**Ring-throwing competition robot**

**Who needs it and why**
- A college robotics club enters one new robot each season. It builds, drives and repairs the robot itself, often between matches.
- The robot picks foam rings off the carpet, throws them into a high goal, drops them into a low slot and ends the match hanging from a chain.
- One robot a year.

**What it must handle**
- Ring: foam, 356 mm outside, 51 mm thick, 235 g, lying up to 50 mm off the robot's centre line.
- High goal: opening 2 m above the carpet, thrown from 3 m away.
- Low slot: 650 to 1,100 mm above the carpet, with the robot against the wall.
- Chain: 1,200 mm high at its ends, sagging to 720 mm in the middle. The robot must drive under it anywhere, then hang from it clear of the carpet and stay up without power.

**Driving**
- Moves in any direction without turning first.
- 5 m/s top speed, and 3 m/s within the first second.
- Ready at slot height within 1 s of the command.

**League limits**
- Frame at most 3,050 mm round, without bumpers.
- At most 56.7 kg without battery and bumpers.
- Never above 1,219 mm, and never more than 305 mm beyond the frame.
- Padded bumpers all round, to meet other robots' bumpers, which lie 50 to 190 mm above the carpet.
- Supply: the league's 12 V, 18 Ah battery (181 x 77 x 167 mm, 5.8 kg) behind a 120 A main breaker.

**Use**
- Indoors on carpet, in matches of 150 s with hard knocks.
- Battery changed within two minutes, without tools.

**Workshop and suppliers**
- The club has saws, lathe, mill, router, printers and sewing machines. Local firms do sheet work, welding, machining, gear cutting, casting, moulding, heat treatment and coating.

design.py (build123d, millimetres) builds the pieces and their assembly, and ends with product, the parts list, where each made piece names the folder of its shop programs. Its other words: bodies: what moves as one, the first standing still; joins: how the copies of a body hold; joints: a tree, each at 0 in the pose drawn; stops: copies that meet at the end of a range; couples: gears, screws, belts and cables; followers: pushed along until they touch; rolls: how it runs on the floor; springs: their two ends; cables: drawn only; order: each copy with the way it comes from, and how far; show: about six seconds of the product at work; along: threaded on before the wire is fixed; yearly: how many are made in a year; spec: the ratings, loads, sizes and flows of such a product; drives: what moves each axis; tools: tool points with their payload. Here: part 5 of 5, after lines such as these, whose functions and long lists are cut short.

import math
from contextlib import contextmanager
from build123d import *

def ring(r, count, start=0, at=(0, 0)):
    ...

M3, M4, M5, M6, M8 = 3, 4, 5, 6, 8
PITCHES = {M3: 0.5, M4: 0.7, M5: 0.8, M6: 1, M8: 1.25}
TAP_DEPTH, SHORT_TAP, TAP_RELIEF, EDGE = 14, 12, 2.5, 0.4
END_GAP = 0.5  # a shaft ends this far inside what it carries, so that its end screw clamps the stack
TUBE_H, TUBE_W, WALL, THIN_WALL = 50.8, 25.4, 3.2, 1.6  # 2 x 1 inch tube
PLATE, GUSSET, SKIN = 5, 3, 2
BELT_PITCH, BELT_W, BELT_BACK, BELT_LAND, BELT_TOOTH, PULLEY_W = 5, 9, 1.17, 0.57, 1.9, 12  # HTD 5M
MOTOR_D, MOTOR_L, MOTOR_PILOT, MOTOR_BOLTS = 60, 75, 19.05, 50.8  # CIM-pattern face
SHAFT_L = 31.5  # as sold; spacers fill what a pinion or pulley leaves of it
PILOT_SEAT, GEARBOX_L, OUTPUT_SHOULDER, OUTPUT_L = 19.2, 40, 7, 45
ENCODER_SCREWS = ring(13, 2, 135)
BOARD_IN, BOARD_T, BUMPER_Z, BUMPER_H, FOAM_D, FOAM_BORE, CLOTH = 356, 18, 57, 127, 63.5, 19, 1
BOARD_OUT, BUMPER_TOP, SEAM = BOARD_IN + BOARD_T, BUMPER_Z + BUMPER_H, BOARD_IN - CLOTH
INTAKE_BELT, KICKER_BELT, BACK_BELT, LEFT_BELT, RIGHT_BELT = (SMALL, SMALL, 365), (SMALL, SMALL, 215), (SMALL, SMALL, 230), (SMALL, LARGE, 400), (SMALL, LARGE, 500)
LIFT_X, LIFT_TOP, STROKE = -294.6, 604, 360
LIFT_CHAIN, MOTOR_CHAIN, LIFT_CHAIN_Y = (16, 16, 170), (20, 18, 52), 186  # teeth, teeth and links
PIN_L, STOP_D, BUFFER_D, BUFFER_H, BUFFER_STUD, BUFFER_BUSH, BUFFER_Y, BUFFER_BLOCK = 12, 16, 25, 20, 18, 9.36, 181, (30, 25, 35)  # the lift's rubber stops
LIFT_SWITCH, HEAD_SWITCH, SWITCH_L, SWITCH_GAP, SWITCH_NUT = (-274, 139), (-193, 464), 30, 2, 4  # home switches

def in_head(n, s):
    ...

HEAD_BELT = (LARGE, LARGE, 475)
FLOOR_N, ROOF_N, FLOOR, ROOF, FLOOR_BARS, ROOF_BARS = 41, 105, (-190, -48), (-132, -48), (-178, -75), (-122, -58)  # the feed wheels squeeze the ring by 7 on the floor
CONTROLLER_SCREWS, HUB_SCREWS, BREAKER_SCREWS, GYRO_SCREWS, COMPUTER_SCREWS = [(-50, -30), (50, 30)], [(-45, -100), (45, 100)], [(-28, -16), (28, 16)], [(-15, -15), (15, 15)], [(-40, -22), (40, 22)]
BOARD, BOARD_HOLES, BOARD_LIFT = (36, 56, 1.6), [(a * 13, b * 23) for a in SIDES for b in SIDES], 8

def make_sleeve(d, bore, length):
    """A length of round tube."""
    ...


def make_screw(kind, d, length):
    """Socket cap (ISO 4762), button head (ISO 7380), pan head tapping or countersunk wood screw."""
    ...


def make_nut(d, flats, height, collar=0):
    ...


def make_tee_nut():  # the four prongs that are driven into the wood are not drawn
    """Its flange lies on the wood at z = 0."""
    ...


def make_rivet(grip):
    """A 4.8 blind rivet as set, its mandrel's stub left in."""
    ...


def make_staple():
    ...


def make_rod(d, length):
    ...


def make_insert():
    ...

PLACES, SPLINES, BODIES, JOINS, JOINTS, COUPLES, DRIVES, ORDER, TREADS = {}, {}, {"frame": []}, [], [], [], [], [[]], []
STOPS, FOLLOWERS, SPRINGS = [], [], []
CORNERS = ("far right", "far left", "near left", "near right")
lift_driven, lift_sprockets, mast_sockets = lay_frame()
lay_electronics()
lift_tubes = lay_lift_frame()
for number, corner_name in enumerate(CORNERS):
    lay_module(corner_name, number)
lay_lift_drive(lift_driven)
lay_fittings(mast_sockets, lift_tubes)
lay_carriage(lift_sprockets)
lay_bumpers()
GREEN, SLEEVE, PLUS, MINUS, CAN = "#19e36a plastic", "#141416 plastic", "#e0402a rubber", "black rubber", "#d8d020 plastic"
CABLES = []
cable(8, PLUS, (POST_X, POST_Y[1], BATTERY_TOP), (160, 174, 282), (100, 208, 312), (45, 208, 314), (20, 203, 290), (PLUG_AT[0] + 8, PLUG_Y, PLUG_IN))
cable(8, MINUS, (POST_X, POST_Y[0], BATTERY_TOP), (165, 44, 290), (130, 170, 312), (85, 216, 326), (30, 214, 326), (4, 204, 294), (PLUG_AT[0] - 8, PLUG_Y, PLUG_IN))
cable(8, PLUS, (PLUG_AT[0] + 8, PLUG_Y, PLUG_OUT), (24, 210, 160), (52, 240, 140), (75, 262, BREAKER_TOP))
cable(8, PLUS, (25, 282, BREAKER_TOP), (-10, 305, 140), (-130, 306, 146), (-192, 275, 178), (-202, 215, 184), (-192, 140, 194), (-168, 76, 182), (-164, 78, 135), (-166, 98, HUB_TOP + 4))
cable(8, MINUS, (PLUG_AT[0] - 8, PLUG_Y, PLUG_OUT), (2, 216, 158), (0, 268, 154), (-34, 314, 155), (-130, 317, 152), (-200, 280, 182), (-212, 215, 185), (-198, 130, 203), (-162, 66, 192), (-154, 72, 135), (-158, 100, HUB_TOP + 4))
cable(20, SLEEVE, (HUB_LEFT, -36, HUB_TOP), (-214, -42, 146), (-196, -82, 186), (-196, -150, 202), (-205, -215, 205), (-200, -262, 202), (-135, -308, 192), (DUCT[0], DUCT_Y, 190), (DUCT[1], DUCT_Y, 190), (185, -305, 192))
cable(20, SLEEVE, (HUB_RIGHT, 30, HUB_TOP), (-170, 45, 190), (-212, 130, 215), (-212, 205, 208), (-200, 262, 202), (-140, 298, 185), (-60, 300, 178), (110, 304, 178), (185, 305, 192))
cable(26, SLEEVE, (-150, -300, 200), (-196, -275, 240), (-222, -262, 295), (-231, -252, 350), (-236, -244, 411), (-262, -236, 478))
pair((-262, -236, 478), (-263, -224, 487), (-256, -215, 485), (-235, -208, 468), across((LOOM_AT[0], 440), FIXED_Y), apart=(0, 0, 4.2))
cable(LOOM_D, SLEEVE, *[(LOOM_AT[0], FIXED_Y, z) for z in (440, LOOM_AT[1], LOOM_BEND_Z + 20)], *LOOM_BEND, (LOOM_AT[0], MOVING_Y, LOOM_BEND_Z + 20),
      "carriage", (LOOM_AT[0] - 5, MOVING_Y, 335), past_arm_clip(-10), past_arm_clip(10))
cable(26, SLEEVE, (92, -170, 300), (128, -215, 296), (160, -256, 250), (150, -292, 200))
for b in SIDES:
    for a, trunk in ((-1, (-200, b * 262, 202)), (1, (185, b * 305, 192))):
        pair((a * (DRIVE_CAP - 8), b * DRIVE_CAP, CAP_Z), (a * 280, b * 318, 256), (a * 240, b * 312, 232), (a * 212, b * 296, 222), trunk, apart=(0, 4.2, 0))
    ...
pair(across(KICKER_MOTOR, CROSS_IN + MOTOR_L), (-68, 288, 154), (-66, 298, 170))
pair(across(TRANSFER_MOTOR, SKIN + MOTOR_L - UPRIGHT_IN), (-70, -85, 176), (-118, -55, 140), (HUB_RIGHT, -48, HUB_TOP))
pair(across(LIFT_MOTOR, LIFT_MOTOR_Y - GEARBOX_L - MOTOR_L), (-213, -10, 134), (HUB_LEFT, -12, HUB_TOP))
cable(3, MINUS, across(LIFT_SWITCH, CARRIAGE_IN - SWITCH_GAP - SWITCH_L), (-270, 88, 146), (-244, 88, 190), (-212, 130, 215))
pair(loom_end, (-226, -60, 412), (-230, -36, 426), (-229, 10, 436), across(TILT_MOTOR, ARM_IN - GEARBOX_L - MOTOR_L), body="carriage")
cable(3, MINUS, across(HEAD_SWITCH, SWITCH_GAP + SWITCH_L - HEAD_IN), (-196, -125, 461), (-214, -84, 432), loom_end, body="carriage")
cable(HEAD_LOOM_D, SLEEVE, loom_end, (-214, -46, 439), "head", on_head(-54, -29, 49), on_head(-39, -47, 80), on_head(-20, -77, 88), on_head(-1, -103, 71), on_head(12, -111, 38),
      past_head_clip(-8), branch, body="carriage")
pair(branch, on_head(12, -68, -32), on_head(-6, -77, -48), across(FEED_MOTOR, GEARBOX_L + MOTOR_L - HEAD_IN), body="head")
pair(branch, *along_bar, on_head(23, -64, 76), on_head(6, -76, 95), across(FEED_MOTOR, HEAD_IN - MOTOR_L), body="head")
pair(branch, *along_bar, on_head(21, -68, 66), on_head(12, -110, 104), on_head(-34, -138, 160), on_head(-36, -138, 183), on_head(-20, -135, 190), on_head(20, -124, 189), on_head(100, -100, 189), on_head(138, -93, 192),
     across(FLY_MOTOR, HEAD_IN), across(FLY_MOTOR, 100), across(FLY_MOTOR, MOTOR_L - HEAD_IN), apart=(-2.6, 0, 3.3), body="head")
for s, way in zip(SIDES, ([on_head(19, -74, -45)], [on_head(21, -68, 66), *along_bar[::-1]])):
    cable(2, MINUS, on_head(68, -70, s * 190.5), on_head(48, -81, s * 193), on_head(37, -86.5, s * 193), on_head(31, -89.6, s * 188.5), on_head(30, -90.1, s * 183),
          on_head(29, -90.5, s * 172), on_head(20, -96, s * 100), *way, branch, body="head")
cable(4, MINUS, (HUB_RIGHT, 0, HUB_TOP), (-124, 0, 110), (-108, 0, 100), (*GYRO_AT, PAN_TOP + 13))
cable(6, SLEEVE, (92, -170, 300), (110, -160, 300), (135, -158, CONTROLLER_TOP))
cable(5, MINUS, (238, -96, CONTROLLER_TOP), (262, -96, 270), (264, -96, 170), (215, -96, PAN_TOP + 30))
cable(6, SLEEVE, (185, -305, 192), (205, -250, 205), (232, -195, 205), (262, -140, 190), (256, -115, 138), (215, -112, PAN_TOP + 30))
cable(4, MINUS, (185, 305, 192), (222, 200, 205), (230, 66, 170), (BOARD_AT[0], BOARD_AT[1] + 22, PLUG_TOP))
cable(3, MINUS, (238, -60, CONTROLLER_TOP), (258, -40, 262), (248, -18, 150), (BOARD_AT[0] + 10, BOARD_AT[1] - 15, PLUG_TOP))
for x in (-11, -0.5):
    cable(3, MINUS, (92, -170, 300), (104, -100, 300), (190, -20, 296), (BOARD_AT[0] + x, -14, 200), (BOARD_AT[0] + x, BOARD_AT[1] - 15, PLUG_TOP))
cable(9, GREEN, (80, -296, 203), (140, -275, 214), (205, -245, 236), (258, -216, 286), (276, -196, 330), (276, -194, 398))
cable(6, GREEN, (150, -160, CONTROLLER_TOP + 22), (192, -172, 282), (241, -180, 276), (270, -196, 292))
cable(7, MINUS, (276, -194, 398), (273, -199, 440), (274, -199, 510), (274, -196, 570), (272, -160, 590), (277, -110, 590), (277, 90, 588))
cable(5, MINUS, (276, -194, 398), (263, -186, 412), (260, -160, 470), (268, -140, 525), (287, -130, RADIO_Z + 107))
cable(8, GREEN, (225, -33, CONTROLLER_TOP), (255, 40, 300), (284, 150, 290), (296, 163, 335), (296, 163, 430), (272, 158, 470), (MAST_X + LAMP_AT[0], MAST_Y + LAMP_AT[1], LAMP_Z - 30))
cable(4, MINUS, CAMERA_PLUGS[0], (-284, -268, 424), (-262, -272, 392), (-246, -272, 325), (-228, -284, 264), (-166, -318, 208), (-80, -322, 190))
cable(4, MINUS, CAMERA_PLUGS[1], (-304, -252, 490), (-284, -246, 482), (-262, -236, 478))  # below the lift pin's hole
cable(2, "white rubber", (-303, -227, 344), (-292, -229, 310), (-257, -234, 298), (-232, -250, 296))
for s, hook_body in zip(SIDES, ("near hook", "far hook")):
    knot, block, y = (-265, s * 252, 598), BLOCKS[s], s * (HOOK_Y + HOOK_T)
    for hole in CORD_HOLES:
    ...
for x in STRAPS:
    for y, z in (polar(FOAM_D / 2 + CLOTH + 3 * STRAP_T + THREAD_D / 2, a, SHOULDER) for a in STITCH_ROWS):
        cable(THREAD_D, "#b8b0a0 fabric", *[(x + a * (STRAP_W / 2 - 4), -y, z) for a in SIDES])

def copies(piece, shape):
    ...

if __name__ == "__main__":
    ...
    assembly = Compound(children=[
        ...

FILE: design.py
        *copies("Cap screw M5x60", make_screw("cap", M5, 60)),  # Cap screw M5x60
        *copies("Cap screw M5x70", make_screw("cap", M5, 70)),  # Cap screw M5x70
        *copies("Button screw M3x5", make_screw("button", M3, 5)),  # Button screw M3x5
        *copies("Button screw M3x8", make_screw("button", M3, 8)),  # Button screw M3x8
        *copies("Button screw M3x12", make_screw("button", M3, 12)),  # Button screw M3x12
        *copies("Button screw M4x10", make_screw("button", M4, 10)),  # Button screw M4x10
        *copies("Button screw M4x12", make_screw("button", M4, 12)),  # Button screw M4x12
        *copies("Button screw M5x8", make_screw("button", M5, 8)),  # Button screw M5x8
        *copies("Button screw M5x10", make_screw("button", M5, 10)),  # Button screw M5x10
        *copies("Button screw M5x12", make_screw("button", M5, 12)),  # Button screw M5x12
        *copies("Button screw M5x16", make_screw("button", M5, 16)),  # Button screw M5x16
        *copies("Button screw M5x20", make_screw("button", M5, 20)),  # Button screw M5x20
        *copies("Button screw M5x30", make_screw("button", M5, 30)),  # Button screw M5x30
        *copies("Button screw M5x40", make_screw("button", M5, 40)),  # Button screw M5x40
        *copies("Button screw M5x45", make_screw("button", M5, 45)),  # Button screw M5x45
        *copies("Button screw M8x25", make_screw("button", M8, 25)),  # Button screw M8x25
        *copies("Button screw M8x40", make_screw("button", M8, 40)),  # Button screw M8x40
        *copies("Button screw M8x50", make_screw("button", M8, 50)),  # Button screw M8x50
        *copies("Thread-locked screw M5x12", make_screw("button", M5, 12)),  # Thread-locked screw M5x12
        *copies("Thread-locked screw M5x16", make_screw("button", M5, 16)),  # Thread-locked screw M5x16
        *copies("Nylon-patch screw M5x12", make_screw("button", M5, 12)),  # Nylon-patch screw M5x12
        *copies("Tapping screw 4.2x16", make_screw("tapping", 4.2, 16)),  # Tapping screw 4.2x16
        *copies("Tapping screw 2.2x6.5", make_screw("tapping", 2.2, 6.5)),  # Tapping screw 2.2x6.5
        *copies("Wood screw 4x40", make_screw("wood", 4, 40)),  # Wood screw 4x40
        *copies("Lock nut", make_nut(M5, 8, 4.7, 1.5)),  # Lock nut
        *copies("Lock nut M8", make_nut(M8, 13, 6.8, 2.4)),  # Lock nut M8
        *copies("Tee nut", make_tee_nut()),  # Tee nut
        *copies("End washer", make_sleeve(18, 5.3, 1.2)),  # End washer
        *copies("Stud", make_rod(M5, 25)),  # Stud
        *copies("Insert", make_insert()),  # Insert
        *copies("Staple", make_staple()),  # Staple
        *copies("Rivet for 4 mm", make_rivet(2 * SKIN)),  # Rivet for 4 mm
        *copies("Rivet for 5.2 mm", make_rivet(SKIN + WALL)),  # Rivet for 5.2 mm
        *copies("Rivet for 6.2 mm", make_rivet(GUSSET + WALL)),  # Rivet for 6.2 mm
        *copies("Rivet for 8 mm", make_rivet(GUSSET + PLATE)),  # Rivet for 8 mm
        *copies("Rivet for 8.2 mm", make_rivet(PLATE + WALL)),  # Rivet for 8.2 mm
        *copies("Rivet for 10.2 mm", make_rivet(PLATE + SKIN + WALL)),  # Rivet for 10.2 mm
    ])

AL, AL_HARD, AL_SHEET, STEEL, PRINT = "aluminium 6061-T6", "aluminium 7075-T6", "aluminium 5052-H32", "alloy steel 42CrMo4", "PETG"
BLACK, LIME, BARE, OILED, LIME_PRINT = "#1e1e20 paint", "#9ccb1a paint", "aluminium", "blackened steel", "#a4d816 plastic"
SMOKED, RED, CARBON = "#50585c clear", "#e0303a fabric", "#262422 plastic"
MOTOR = "brushless motor 60 mm with controller and encoder, 12 V, 6000 rpm, 0.75 N m at 40 A, 8 mm splined shaft"
GEAR_MOTOR = "brushless planetary gear motor {}:1 with controller and encoder, 60 mm, 12 V 40 A, 12.7 hex shaft"
RUBBER_BUFFER, IDLER_SPROCKET = "rubber buffer mount 25 x 20 M6, stud 18 mm and tapped hole", "idler sprocket 04C-1, 16 teeth, with ball bearing 608, bore 8"


def made(folder, material, finish, **more):
    return {"folder": folder, "material": material, "finish": finish, **more}


def bought(name, material=None, finish=None, grams=None, **more):
    return {"bought": name, **({"material": material, "finish": finish, "grams": grams} if material else {}), **more}


def belt_entry(belt):
    return bought(f"timing belt HTD 5M, 5 mm pitch, {BELT_W} wide, endless, {belt[2]} long", "rubber", "black rubber", round(belt[2] * 0.031), flexible=True)


def chain_entry(chain):
    return bought(f"roller chain 04C-1, simplex, {chain[2]} pitches, with connecting links", "steel", "grey steel", round(chain[2] * 0.9), flexible=True)


def female(points, d, z0, z1):
    return [{"male": False, "d": d, "pitch": PITCHES[d], "from": [*p, z0], "to": [*p, z1]} for p in points]


product = {
    "name": "Ring-shooting competition robot with swerve drive, lift and pivoting head",
    "yearly": 1,
    "pieces": {
        "Belly pan": made("belly_pan", AL_SHEET, BLACK),
        "Pan doubler": made("pan_doubler", AL, BLACK),
        "Rail": made("rail", AL, BLACK),
        "Near cross rail": made("near_cross_rail", AL, BLACK),
        "Far cross rail": made("far_cross_rail", AL, BLACK),
        "Right corner guard": made("right_corner_guard", "PC", SMOKED),
        "Left corner guard": made("left_corner_guard", "PC", SMOKED),
        "Main plate": made("main_plate", AL, BLACK),
        "Motor plate": made("motor_plate", AL, BLACK),
        "Module spacer": made("module_spacer", AL, BARE),
        "Motor crown": made("motor_crown", PRINT, LIME_PRINT),
        "Fork deck": made("fork_deck", AL, BARE),
        "Steering gear": made("steering_gear", AL_HARD, BARE),
        "Column": made("column", AL_HARD, BARE),
        "Column gear": made("column_gear", STEEL, OILED),
        "Drive gear": made("drive_gear", STEEL, OILED),
        "Bevel shaft gear": made("bevel_shaft_gear", STEEL, OILED),
        "Jack gear": made("jack_gear", AL_HARD, BARE),
        "Jack shaft": made("jack_shaft", STEEL, OILED),
        "Bevel shaft": made("bevel_shaft", STEEL, OILED),
        "Fork": made("fork", AL, BLACK),
        "Axle": made("axle", STEEL, OILED),
        "Axle spacer": made("axle_spacer", AL, BARE),
        "Bearing spacer": made("bearing_spacer", AL, BARE),
        "Wheel hub": made("wheel_hub", AL, BARE),
        "Tread": bought("moulded wheel tread 101.6 x 35, for a 90 mm hub", "rubber", "black rubber", 70),
        "Bevel gear": bought("bevel gear, module 1.5, 45 teeth, hardened", "steel", "steel", 110),
        "Bevel pinion": bought("bevel gear, module 1.5, 15 teeth, hardened, bore 8", "steel", "steel", 22),
        "Drive pinion": bought("motor pinion, module 1.25, 14 teeth, hardened, 8 mm spline", "steel", "steel", 12),
        "Steering pinion": bought("motor pinion, module 1.25, 13 teeth, hardened, 8 mm spline", "steel", "steel", 11),
        "Pinion 32T": bought("spur gear, module 1.25, 32 teeth, 8 mm spline", "steel", "steel", 55),
        "Reverser gear": bought("spur gear, module 1.25, 32 teeth, 12.7 hex bore", "steel", "steel", 52),
        "Steering encoder": bought("absolute magnetic encoder, CAN, 12 V 0.6 W", "ABS", "black plastic", 12, threads=female(ENCODER_SCREWS, M3, 0, -7)),
        "Encoder magnet": bought("diametric magnet 6.35 x 12.7", "neodymium", "nickel", 3),
        "Circlip": bought("external circlip DIN 471, 15 x 1", "spring steel", "blackened steel", 0.7),
        "Pivot circlip": bought("external circlip DIN 471, 25 x 1.2", "spring steel", "blackened steel", 1.8),
        "Steering bearing inner ring": bought("thin section bearing 88.9 x 101.6 x 6.35, four-point, 7 kN", "steel", "steel", 38),
        "Steering bearing outer ring": bought("thin section bearing 88.9 x 101.6 x 6.35, four-point, 7 kN", "steel", "steel", 46),
        "Small bearing inner ring": bought("flanged ball bearing F688-ZZ, 8 x 16 x 5", "steel", "steel", 1.3),
        "Small bearing outer ring": bought("flanged ball bearing F688-ZZ, 8 x 16 x 5", "steel", "steel", 3),
        "Bevel bearing inner ring": bought("flanged ball bearing F608-ZZ, 8 x 22 x 7", "steel", "steel", 3.5),
        "Bevel bearing outer ring": bought("flanged ball bearing F608-ZZ, 8 x 22 x 7", "steel", "steel", 9.5),
        "Wheel bearing inner ring": bought("ball bearing 6900-2RS, 10 x 22 x 6", "steel", "steel", 3),
        "Wheel bearing outer ring": bought("ball bearing 6900-2RS, 10 x 22 x 6", "steel", "steel", 6.5),
        "Column bearing inner ring": bought("ball bearing 6802-ZZ, 15 x 24 x 5", "steel", "steel", 2.5),
        "Column bearing outer ring": bought("ball bearing 6802-ZZ, 15 x 24 x 5", "steel", "steel", 4.5),
        "Pivot bearing inner ring": bought("flanged ball bearing F6805-ZZ, 25 x 37 x 7", "steel", "steel", 8),
        "Pivot bearing outer ring": bought("flanged ball bearing F6805-ZZ, 25 x 37 x 7", "steel", "steel", 16),
        "Hex bearing inner ring": bought("flanged ball bearing FR8-ZZ, 12.7 hex x 28.575 x 8", "steel", "steel", 8),
        "Hex bearing outer ring": bought("flanged ball bearing FR8-ZZ, 12.7 hex x 28.575 x 8", "steel", "steel", 15),
        "Runner bearing": bought("BEARING 608"),
        "Motor stator": bought(MOTOR, "aluminium", "black paint", 400, threads=female(ring(MOTOR_BOLTS / 2, 2, 90), M5, 0, -9)),
        "Motor rotor": bought(MOTOR, "steel", "steel", 140, threads=female([(0, 0)], M5, SHAFT_L, SHAFT_L - TAP_DEPTH)),
        "Motor spacer 4": made("motor_spacer_4", AL, BARE),
        "Motor spacer 7": made("motor_spacer_7", AL, BARE),
        "Motor spacer 9": made("motor_spacer_9", AL, BARE),
        "Motor spacer 14": made("motor_spacer_14", AL, BARE),
        "Motor spacer 22": made("motor_spacer_22", AL, BARE),
        "Shim ring": bought("spacer ring 8.2 x 11 x 1", "steel", "steel", 0.3),
        "Feed gear motor case": bought(GEAR_MOTOR.format(3), "aluminium", "black paint", 720, threads=female(ring(MOTOR_BOLTS / 2, 2, 90), M5, 0, -10)),
        "Feed gear motor output": bought(GEAR_MOTOR.format(3), "steel", "steel", 110, threads=female([(0, 0)], M5, OUTPUT_L - END_GAP, OUTPUT_L - TAP_DEPTH)),
        "Lift gear motor case": bought(GEAR_MOTOR.format(9), "aluminium", "black paint", 830, threads=female(ring(MOTOR_BOLTS / 2, 2, 90), M5, 0, -10)),
        "Lift gear motor output": bought(GEAR_MOTOR.format(9), "steel", "steel", 110, threads=female([(0, 0)], M5, OUTPUT_L - END_GAP, OUTPUT_L - TAP_DEPTH)),
        "Tilt gear motor case": bought(GEAR_MOTOR.format(25), "aluminium", "black paint", 830, threads=female(ring(MOTOR_BOLTS / 2, 2, 90), M5, 0, -10)),
        "Tilt gear motor output": bought(GEAR_MOTOR.format(25), "steel", "steel", 110, threads=female([(0, 0)], M5, OUTPUT_L - END_GAP, OUTPUT_L - TAP_DEPTH)),
        "Winch gear motor case": bought(GEAR_MOTOR.format(25), "aluminium", "black paint", 830, threads=female(ring(MOTOR_BOLTS / 2, 2, 90), M5, 0, -10)),
        "Winch gear motor output": bought(GEAR_MOTOR.format(25), "steel", "steel", 110, threads=female([(0, 0)], M5, OUTPUT_L - END_GAP, OUTPUT_L - TAP_DEPTH)),
        "Side board": made("side_board", "plywood", "plywood"),
        "End board": made("end_board", "plywood", "plywood"),
        "Foam roll": bought("pool noodle 63.5, cut to 732", "foam", "red foam", 60),
        "Corner foam": bought("pool noodle 55, cut to 76", "foam", "red foam", 5),
        "Bumper cover": made("bumper_cover", "fabric", RED),
        "Corner cover": made("corner_cover", "fabric", RED),
        "Carry strap": made("carry_strap", "fabric", "#222224 fabric"),
        "Strap loop": made("strap_loop", "fabric", "#222224 fabric"),
        "Strap plate": made("strap_plate", AL, BARE),
        "Angle bracket": made("angle_bracket", AL, BARE),
        "Battery angle": made("battery_angle", AL, BARE),
        "Upright": made("upright", AL, BLACK),
        "Intake plate": made("intake_plate", AL, BLACK),
        "Motor support": made("motor_support", AL, LIME),
        "Motor shim": made("motor_shim", AL, BARE),
        "Column spacer": made("column_spacer", AL, BARE),
        "Support spacer": made("support_spacer", AL, BARE),
        "Stop pin": made("stop_pin", AL, BARE),
        "Stop sleeve": bought("polyurethane spring tube 10 x 20, 90 Shore A, cut to 12", "rubber", "black rubber", 3.4),
        "Lift pin": bought("clevis pin with head, 8 x 40", "steel", "zinc steel", 19),
        "Buffer block": made("buffer_block", AL, BARE),
        "Buffer foot": bought(RUBBER_BUFFER, "steel", "zinc steel", 11.3, threads=[{"male": True, "d": M6, "pitch": PITCHES[M6], "from": [0, 0, 0], "to": [0, 0, -BUFFER_STUD]}]),
        "Buffer rubber": bought(RUBBER_BUFFER, "rubber", "black rubber", 8.8),
        "Buffer top": bought(RUBBER_BUFFER, "steel", "zinc steel", 8.4, threads=female([(0, 0)], M6, BUFFER_H, BUFFER_H - M6)),
        "Hex shaft": made("hex_shaft", AL_HARD, BARE),
        "Long hex shaft": made("long_hex_shaft", AL_HARD, BARE),
        "Lift shaft": made("lift_shaft", AL_HARD, BARE),
        "Reverser shaft": made("reverser_shaft", AL_HARD, BARE),
        "Spacer 4": made("spacer_4", AL, BLACK),
        "Spacer 12": made("spacer_12", AL, BLACK),
        "Spacer 26": made("spacer_26", AL, BLACK),
        "Centre spacer": made("centre_spacer", AL, BLACK),
        "Reverser spacer": made("reverser_spacer", AL, BLACK),
        "Long lift spacer": made("long_lift_spacer", AL, BLACK),
        "Short lift spacer": made("short_lift_spacer", AL, BLACK),
        "Lime spacer": made("lime_spacer", PRINT, LIME_PRINT),
        "Chute bar": made("chute_bar", AL, BLACK),
        "Head bar": made("head_bar", AL, BLACK),
        "Left chute guide": made("left_chute_guide", "PC", SMOKED),
        "Right chute guide": made("right_chute_guide", "PC", SMOKED),
        "Head floor": made("head_floor", "PC", SMOKED),
        "Head roof": made("head_roof", "PC", SMOKED),
        "Intake roller tube": made("intake_roller_tube", "PC", "black plastic"),
        "Intake roller hub": made("intake_roller_hub", PRINT, LIME_PRINT),
        "Transfer roller tube": made("transfer_roller_tube", "PC", LIME_PRINT),
        "Transfer roller hub": made("transfer_roller_hub", PRINT, LIME_PRINT),
        "Kicker sleeve": bought("polyurethane roller sleeve 25.4 x 352, 12.7 hex bore", "rubber", "black rubber", 150),
        "Near funnel": made("near_funnel", PRINT, "black plastic"),
        "Far funnel": made("far_funnel", PRINT, "black plastic"),
        "Loom loop": made("loom_loop", PRINT, LIME_PRINT),
        "Near lift tube": made("near_lift_tube", AL, BLACK),
        "Far lift tube": made("far_lift_tube", AL, BLACK),
        "Base gusset": made("base_gusset", AL, LIME),
        "Brace": made("brace", AL, BLACK),
        "Top gusset": made("top_gusset", AL, LIME),
        "Lift tie": made("lift_tie", AL_SHEET, LIME),
        "Loom plate": made("loom_plate", AL, LIME),
        "Loom tab": made("loom_tab", AL, LIME),
        "Rod block": made("rod_block", PRINT, LIME_PRINT),
        "Rod keeper": made("rod_keeper", PRINT, "black plastic"),
        "Cord guard": made("cord_guard", AL, LIME),
        "Hook rest": made("hook_rest", PRINT, LIME_PRINT),
        "Stay rod end": bought("carbon tube 12 x 9, cut to 150", "carbon fibre", CARBON, 11),
        "Stay rod": bought("carbon tube 16 x 12, cut to 350", "carbon fibre", CARBON, 46),
        "Lift motor plate": made("lift_motor_plate", AL, BLACK),
        "Torque post": made("torque_post", AL, BLACK),
        "Loom post": made("loom_post", AL, BLACK),
        "Hook seat": made("hook_seat", PRINT, "black plastic"),
        "Hook magnet": bought("MAGNET 4x3"),
        "P-clip 20": bought("nylon P-clip 20 mm, 12 wide, M5, black", "PA6", "black plastic", 1.9),
        "P-clip 15": bought("nylon P-clip 15 mm, 12 wide, M5, black", "PA6", "black plastic", 1.5),
        "Grommet": bought("rubber grommet for a 19 mm hole, bore 12, 5 mm panel", "rubber", "black rubber", 2),
        "Battery socket": bought("two-pole battery connector, 6 AWG contacts, 120 A", "PC", "#e0501a plastic", 45),
        "Battery plug": bought("two-pole battery connector, 6 AWG contacts, 120 A", "PC", "#e0501a plastic", 45),
        "Rivet nut": bought("blind rivet nut M5, flat head, steel, as set in 3.2 mm", "steel", "zinc steel", 2.2, set=True, threads=female([(0, 0)], M5, -5.5, -11)),
        "Tube spacer": made("tube_spacer", AL, BARE),
        "Thread-locked screw M5x10": bought("ISO7380 M5x10"),
        "Spool": made("spool", PRINT, LIME_PRINT),
        "Ratchet wheel": made("ratchet_wheel", STEEL, OILED),
        "Pawl": made("pawl", STEEL, OILED),
        "Pawl bush": made("pawl_bush", STEEL, OILED),
        "Pawl spring": bought("compression spring, wire 0.5, outside 6, free length 19, 6 coils, 0.6 N/mm", "spring steel", "steel", 0.2),
        "Spring seat": made("spring_seat", PRINT, "black plastic"),
        "Wound cord": bought("braided polyethylene cord 3 mm, 6.2 kN, 1.6 m", "cord", GREEN, 8),
        "Carriage tube": made("carriage_tube", AL, BLACK),
        "Carriage standoff": made("carriage_standoff", AL, BLACK),
        "Tube plug": made("tube_plug", PRINT, "black plastic"),
        "Runner plate": made("runner_plate", AL, BLACK),
        "Pivot arm": made("pivot_arm", AL, BLACK),
        "Arm tie": made("arm_tie", AL, BLACK),
        "Head stop": made("head_stop", AL, BARE),
        "Runner post": made("runner_post", AL, BARE),
        "Side guide": made("side_guide", "acetal (POM)", "black plastic"),
        "Idler post": made("idler_post", AL, BARE),
        "Chain anchor": made("chain_anchor", STEEL, OILED),
        "Anchor block": made("anchor_block", AL, BARE),
        "Head plate": made("head_plate", AL, BLACK),
        "Cheek": made("cheek", AL, LIME),
        "Cheek tie": made("cheek_tie", AL, BLACK),
        "Pivot hub": made("pivot_hub", STEEL, OILED),
        "Shield": made("shield", "PC", "clear"),
        "Shield standoff": made("shield_standoff", AL, BLACK),
        "Hook": made("hook", "PC", "#1f2b2c plastic"),
        "Hook post": made("hook_post", AL, BARE),
        "Hook disc": made("hook_disc", AL, BLACK),
        "Hook shim": made("hook_shim", AL, BARE),
        "Near hook holder": made("near_hook_holder", PRINT, LIME_PRINT),
        "Far hook holder": made("far_hook_holder", PRINT, LIME_PRINT),
        "Flywheel hub": bought("flywheel 101.6 x 50.8, 60A tyre, 12.7 hex bore, 9000 rpm", "PC", "black plastic", 100),
        "Flywheel tyre": bought("flywheel 101.6 x 50.8, 60A tyre, 12.7 hex bore, 9000 rpm", "rubber", "#77787a rubber", 190),
        "Feed wheel": bought("compliant wheel 101.6 x 50.8, 35A, 12.7 hex bore", "TPU", "#9ccb1a rubber", 200),
        "Tilt sector": made("tilt_sector", STEEL, OILED),
        "Tilt pinion": bought("spur gear with hub, module 2.5, 15 teeth, hardened, 12.7 hex bore", "steel", "steel", 135),
        "Sprocket 16T": bought("sprocket 04C-1, 16 teeth, double hub, 12.7 hex bore", "steel", "steel", 26),
        "Sprocket 18T": bought("sprocket 04C-1, 18 teeth, double hub, 12.7 hex bore", "steel", "steel", 31),
        "Sprocket 20T": bought("sprocket 04C-1, 20 teeth, double hub, 12.7 hex bore", "steel", "steel", 36),
        "Idler sprocket": bought(IDLER_SPROCKET, "steel", "steel", 22),
        "Idler sprocket inner ring": bought(IDLER_SPROCKET, "steel", "steel", 3.5),
        "Hex pulley 18T": bought("timing pulley HTD 5M, 9 mm belt, 18 teeth, 12.7 hex bore", "aluminium", "#242426 paint", 14),
        "Hex pulley 24T": bought("timing pulley HTD 5M, 9 mm belt, 24 teeth, 12.7 hex bore", "aluminium", "#242426 paint", 28),
        "Motor pulley 18T": bought("timing pulley HTD 5M, 9 mm belt, 18 teeth, 8 mm spline", "aluminium", "#242426 paint", 17),
        "Motor pulley 24T": bought("timing pulley HTD 5M, 9 mm belt, 24 teeth, 8 mm spline", "aluminium", "#242426 paint", 31),
        "Intake belt": belt_entry(INTAKE_BELT),
        "Kicker belt": belt_entry(KICKER_BELT),
        "Back roller belt": belt_entry(BACK_BELT),
        "Left transfer belt": belt_entry(LEFT_BELT),
        "Right transfer belt": belt_entry(RIGHT_BELT),
        "Lift chain": chain_entry(LIFT_CHAIN),
        "Lift motor chain": chain_entry(MOTOR_CHAIN),
        "Head belt": belt_entry(HEAD_BELT),
        "Mast socket": made("mast_socket", PRINT, "black plastic"),
        "Mast post": bought("carbon tube 16 x 13, cut to 430", "carbon fibre", CARBON, 46),
        "Mast cross tube": bought("carbon tube 16 x 13, cut to 332", "carbon fibre", CARBON, 35),
        "Mast elbow": made("mast_elbow", PRINT, LIME_PRINT),
        "Lamp bracket": made("lamp_bracket", PRINT, LIME_PRINT),
        "Radio holder": made("radio_holder", PRINT, LIME_PRINT),
        "Mast camera mount": made("mast_camera_mount", PRINT, LIME_PRINT),
        "Lift camera housing": made("lift_camera_housing", PRINT, LIME_PRINT),
        "Panel collar": made("panel_collar", PRINT, LIME_PRINT),
        "Duct post": made("duct_post", PRINT, LIME_PRINT),
        "Reel clip": made("reel_clip", PRINT, "black plastic"),
        "Panel bracket": made("panel_bracket", PRINT, "black plastic"),
        "Panel": made("panel", "PC", "#3a3436 plastic"),
        "Panel pad": bought("self-adhesive hook-and-loop pad 18 x 11, both halves", "fabric", "black fabric", 0.3),
        "Wire duct": bought("slotted wiring duct 25 x 40, cut to 175", "PVC", "#2c2d30 plastic", 30),
        "Controller leg": made("controller_leg", AL_SHEET, LIME),
        "Sensor supply board": made("sensor_supply_board", "FR4", "green"),
        "Board spacer": bought("threaded spacer M3 x 8", "brass", "brass", 1, threads=female([(0, 0)], M3, 0, BOARD_LIFT)),
        "Battery": bought("sealed lead-acid battery 12 V 18 Ah", "ABS", "black plastic", 5800),
        "Battery strap": bought("hook-and-loop strap 25 wide", "fabric", "black fabric", 15),
        "Power hub": bought("power distribution hub 12 V, twenty 40 A breakers, three 10 A fuses and one of 2 A, CAN", "ABS", "#303236 plastic", 620, threads=female(HUB_SCREWS, M5, 0, 10)),
        "Main breaker with red stop button": bought("main circuit breaker and switch 12 V 120 A, push to stop", "bakelite", "black plastic", 150, threads=female(BREAKER_SCREWS, M5, 0, 10)),
        "Robot controller": bought("robot controller 12 V 5 W, CAN, Ethernet, lamp output", "ABS", "#7c8288 plastic", 330, threads=female(CONTROLLER_SCREWS, M3, 0, 10)),
        "Gyro": bought("inertial sensor, CAN, 12 V 0.5 W", "ABS", "black plastic", 30, threads=female(GYRO_SCREWS, M3, 0, 10)),
        "Vision computer": bought("single-board computer in its heat sink case, 12 V 12 W, USB, Ethernet", "aluminium", "black paint", 190, threads=female(COMPUTER_SCREWS, M3, 0, 10)),
        "Radio": bought("Wi-Fi radio 18 V 6 W, powered over Ethernet", "ABS", "white plastic", 140),
        "Radio power module": bought("power-over-Ethernet injector 12 V to 18 V 18 W", "ABS", "black plastic", 30),
        "Camera": bought("USB camera board 32 x 32, 5 V 1 W, M12 lens", "FR4", "#2a2620 plastic", 12),
        "Beam sensor": bought("infrared through-beam sensor, 8 mm, 5 V 0.1 W", "ABS", "black plastic", 4),
        "Home switch": bought("inductive proximity switch M8 x 1, 4 mm range on all metals, 12 V 0.1 W", "stainless steel", "steel", 10,
                              threads=[{"male": True, "d": M8, "pitch": 1, "from": [0, 0, 0], "to": [0, 0, -SWITCH_L]}]),
        "Signal lamp body": bought("signal lamp, amber LED, 12 V 0.7 W, 22 mm stem", "PC", "black plastic", 35, threads=[{"male": True, "d": 22, "pitch": 1.5, "from": [0, 0, -2], "to": [0, 0, -22]}]),
        "Signal lamp lens": bought("signal lamp, amber LED, 12 V 0.7 W, 22 mm stem", "PC", "#ff7a00 plastic", 12),
        "Signal lamp nut": bought("panel nut M22 x 1.5", "PA6", "black plastic", 2, threads=[{"male": False, "d": 22, "pitch": 1.5, "from": [0, 0, 0], "to": [0, 0, 6]}]),
        "Switch nut": bought("thin nut M8 x 1", "brass", "nickel", 3, threads=[{"male": False, "d": M8, "pitch": 1, "from": [0, 0, 0], "to": [0, 0, SWITCH_NUT]}]),
        "Spring reel": bought("spring reel with 0.9 m of steel wire, 2 N", "ABS", "chrome", 20),
        "Cord block": bought("cord block for 3 mm cord", "PA6", "black plastic", 8),
        "Cap screw M3x20": bought("ISO4762 M3x20"),
        "Cap screw M4x18": bought("ISO4762 M4x18"),
        "Cap screw M5x30": bought("ISO4762 M5x30"),
        "Cap screw M5x55": bought("ISO4762 M5x55"),
        "Cap screw M5x60": bought("ISO4762 M5x60"),
        "Cap screw M5x70": bought("ISO4762 M5x70"),
        "Button screw M3x5": bought("ISO7380 M3x5"),
        "Button screw M3x8": bought("ISO7380 M3x8"),
        "Button screw M3x12": bought("ISO7380 M3x12"),
        "Button screw M4x10": bought("ISO7380 M4x10"),
        "Button screw M4x12": bought("ISO7380 M4x12"),
        "Button screw M5x8": bought("ISO7380 M5x8"),
        "Button screw M5x10": bought("ISO7380 M5x10"),
        "Button screw M5x12": bought("ISO7380 M5x12"),
        "Button screw M5x16": bought("ISO7380 M5x16"),
        "Button screw M5x20": bought("ISO7380 M5x20"),
        "Button screw M5x30": bought("ISO7380 M5x30"),
        "Button screw M5x40": bought("ISO7380 M5x40"),
        "Button screw M5x45": bought("ISO7380 M5x45"),
        "Button screw M8x25": bought("ISO7380 M8x25"),
        "Button screw M8x40": bought("ISO7380 M8x40"),
        "Button screw M8x50": bought("ISO7380 M8x50"),
        "Thread-locked screw M5x12": bought("ISO7380 M5x12"),
        "Thread-locked screw M5x16": bought("ISO7380 M5x16"),
        "Nylon-patch screw M5x12": bought("ISO7380 M5x12"),  # bought with a polyamide patch to DIN 267-28
        "Tapping screw 4.2x16": bought("TAPPING 4.2x16"),
        "Tapping screw 2.2x6.5": bought("TAPPING 2.2x6.5"),
        "Wood screw 4x40": bought("WOOD 4x40"),
        "Lock nut": bought("ISO7040 M5"),
        "Lock nut M8": bought("ISO7040 M8"),
        "Tee nut": bought("pronged steel tee nut M5, 10 high", "mild steel", "zinc steel", 3, threads=female([(0, 0)], M5, 1.2, -8.8)),
        "End washer": bought("large washer 5.3 x 18 x 1.2", "steel", "zinc steel", 2.2),
        "Stud": bought("stud M5 x 25", "steel", "zinc steel", 3, threads=[{"male": True, "d": M5, "pitch": PITCHES[M5], "from": [0, 0, 0], "to": [0, 0, 25]}]),
        "Insert": bought("INSERT M5x8"),
        "Staple": bought("staple 53/8, crown 11.4 x leg 8, fine wire", "steel", "zinc steel", 0.06),
        "Rivet for 4 mm": bought("blind rivet 4.8, dome head, aluminium, for a stack of 4 mm", "aluminium", "aluminium", 1.2, set=True),
        "Rivet for 5.2 mm": bought("blind rivet 4.8, dome head, aluminium, for a stack of 5.2 mm", "aluminium", "aluminium", 1.2, set=True),
        "Rivet for 6.2 mm": bought("blind rivet 4.8, dome head, aluminium, for a stack of 6.2 mm", "aluminium", "aluminium", 1.2, set=True),
        "Rivet for 8 mm": bought("blind rivet 4.8, dome head, aluminium, for a stack of 8 mm", "aluminium", "aluminium", 1.2, set=True),
        "Rivet for 8.2 mm": bought("blind rivet 4.8, dome head, aluminium, for a stack of 8.2 mm", "aluminium", "aluminium", 1.2, set=True),
        "Rivet for 10.2 mm": bought("blind rivet 4.8, dome head, aluminium, for a stack of 10.2 mm", "aluminium", "aluminium", 1.4, set=True),
    },
    "bodies": BODIES,
    "joins": JOINS,
    "joints": JOINTS,
    "couples": COUPLES,
    "stops": STOPS,
    "followers": FOLLOWERS,
    "springs": SPRINGS,
    "drives": DRIVES,
    "rolls": {"along": [1, 0, 0], "wheels": TREADS},
    "tools": [{"on": "Head floor-1", "at": [in_head(FLOOR_N, -110)[0], 0, in_head(FLOOR_N, -110)[1]], "payload_kg": 0.235}],
    "cables": CABLES,
    "order": ORDER[0],
    "show": [
        {"move": {f"{name} steering": 90 for name in CORNERS}, "seconds": 0.3},
        {"move": {f"{name} steering": 0 for name in CORNERS}, "seconds": 0.3},
        {"move": {"roll": 300, "outer intake roller": 1080, "inner intake roller": 1080, "kicker": -1440}, "seconds": 1.2},
        {"move": {"right transfer roller": 720, "feed wheels": 360}, "seconds": 0.8},
        {"move": {"lift": 300}, "seconds": 1},
        {"move": {"head": 50}, "seconds": 0.8},
        {"move": {"lower flywheel": -2160, "upper flywheel": 2160, "feed wheels": 1080}, "seconds": 1, "steady": True},
        {"move": {"head": 0, "lift": STROKE}, "seconds": 0.8},
        {"move": {"lift": 0, "near winch": 720, "far winch": 720}, "seconds": 1.2},
    ],
    "spec": {"grams": 61000, "volts": 12, "size": [2 * (BOARD_OUT + FOAM_D + CLOTH), None, 701],
             "loads": [{"joint": f"{name} winch", "newton_metres": 5.5} for name in ("near", "far")]},
}
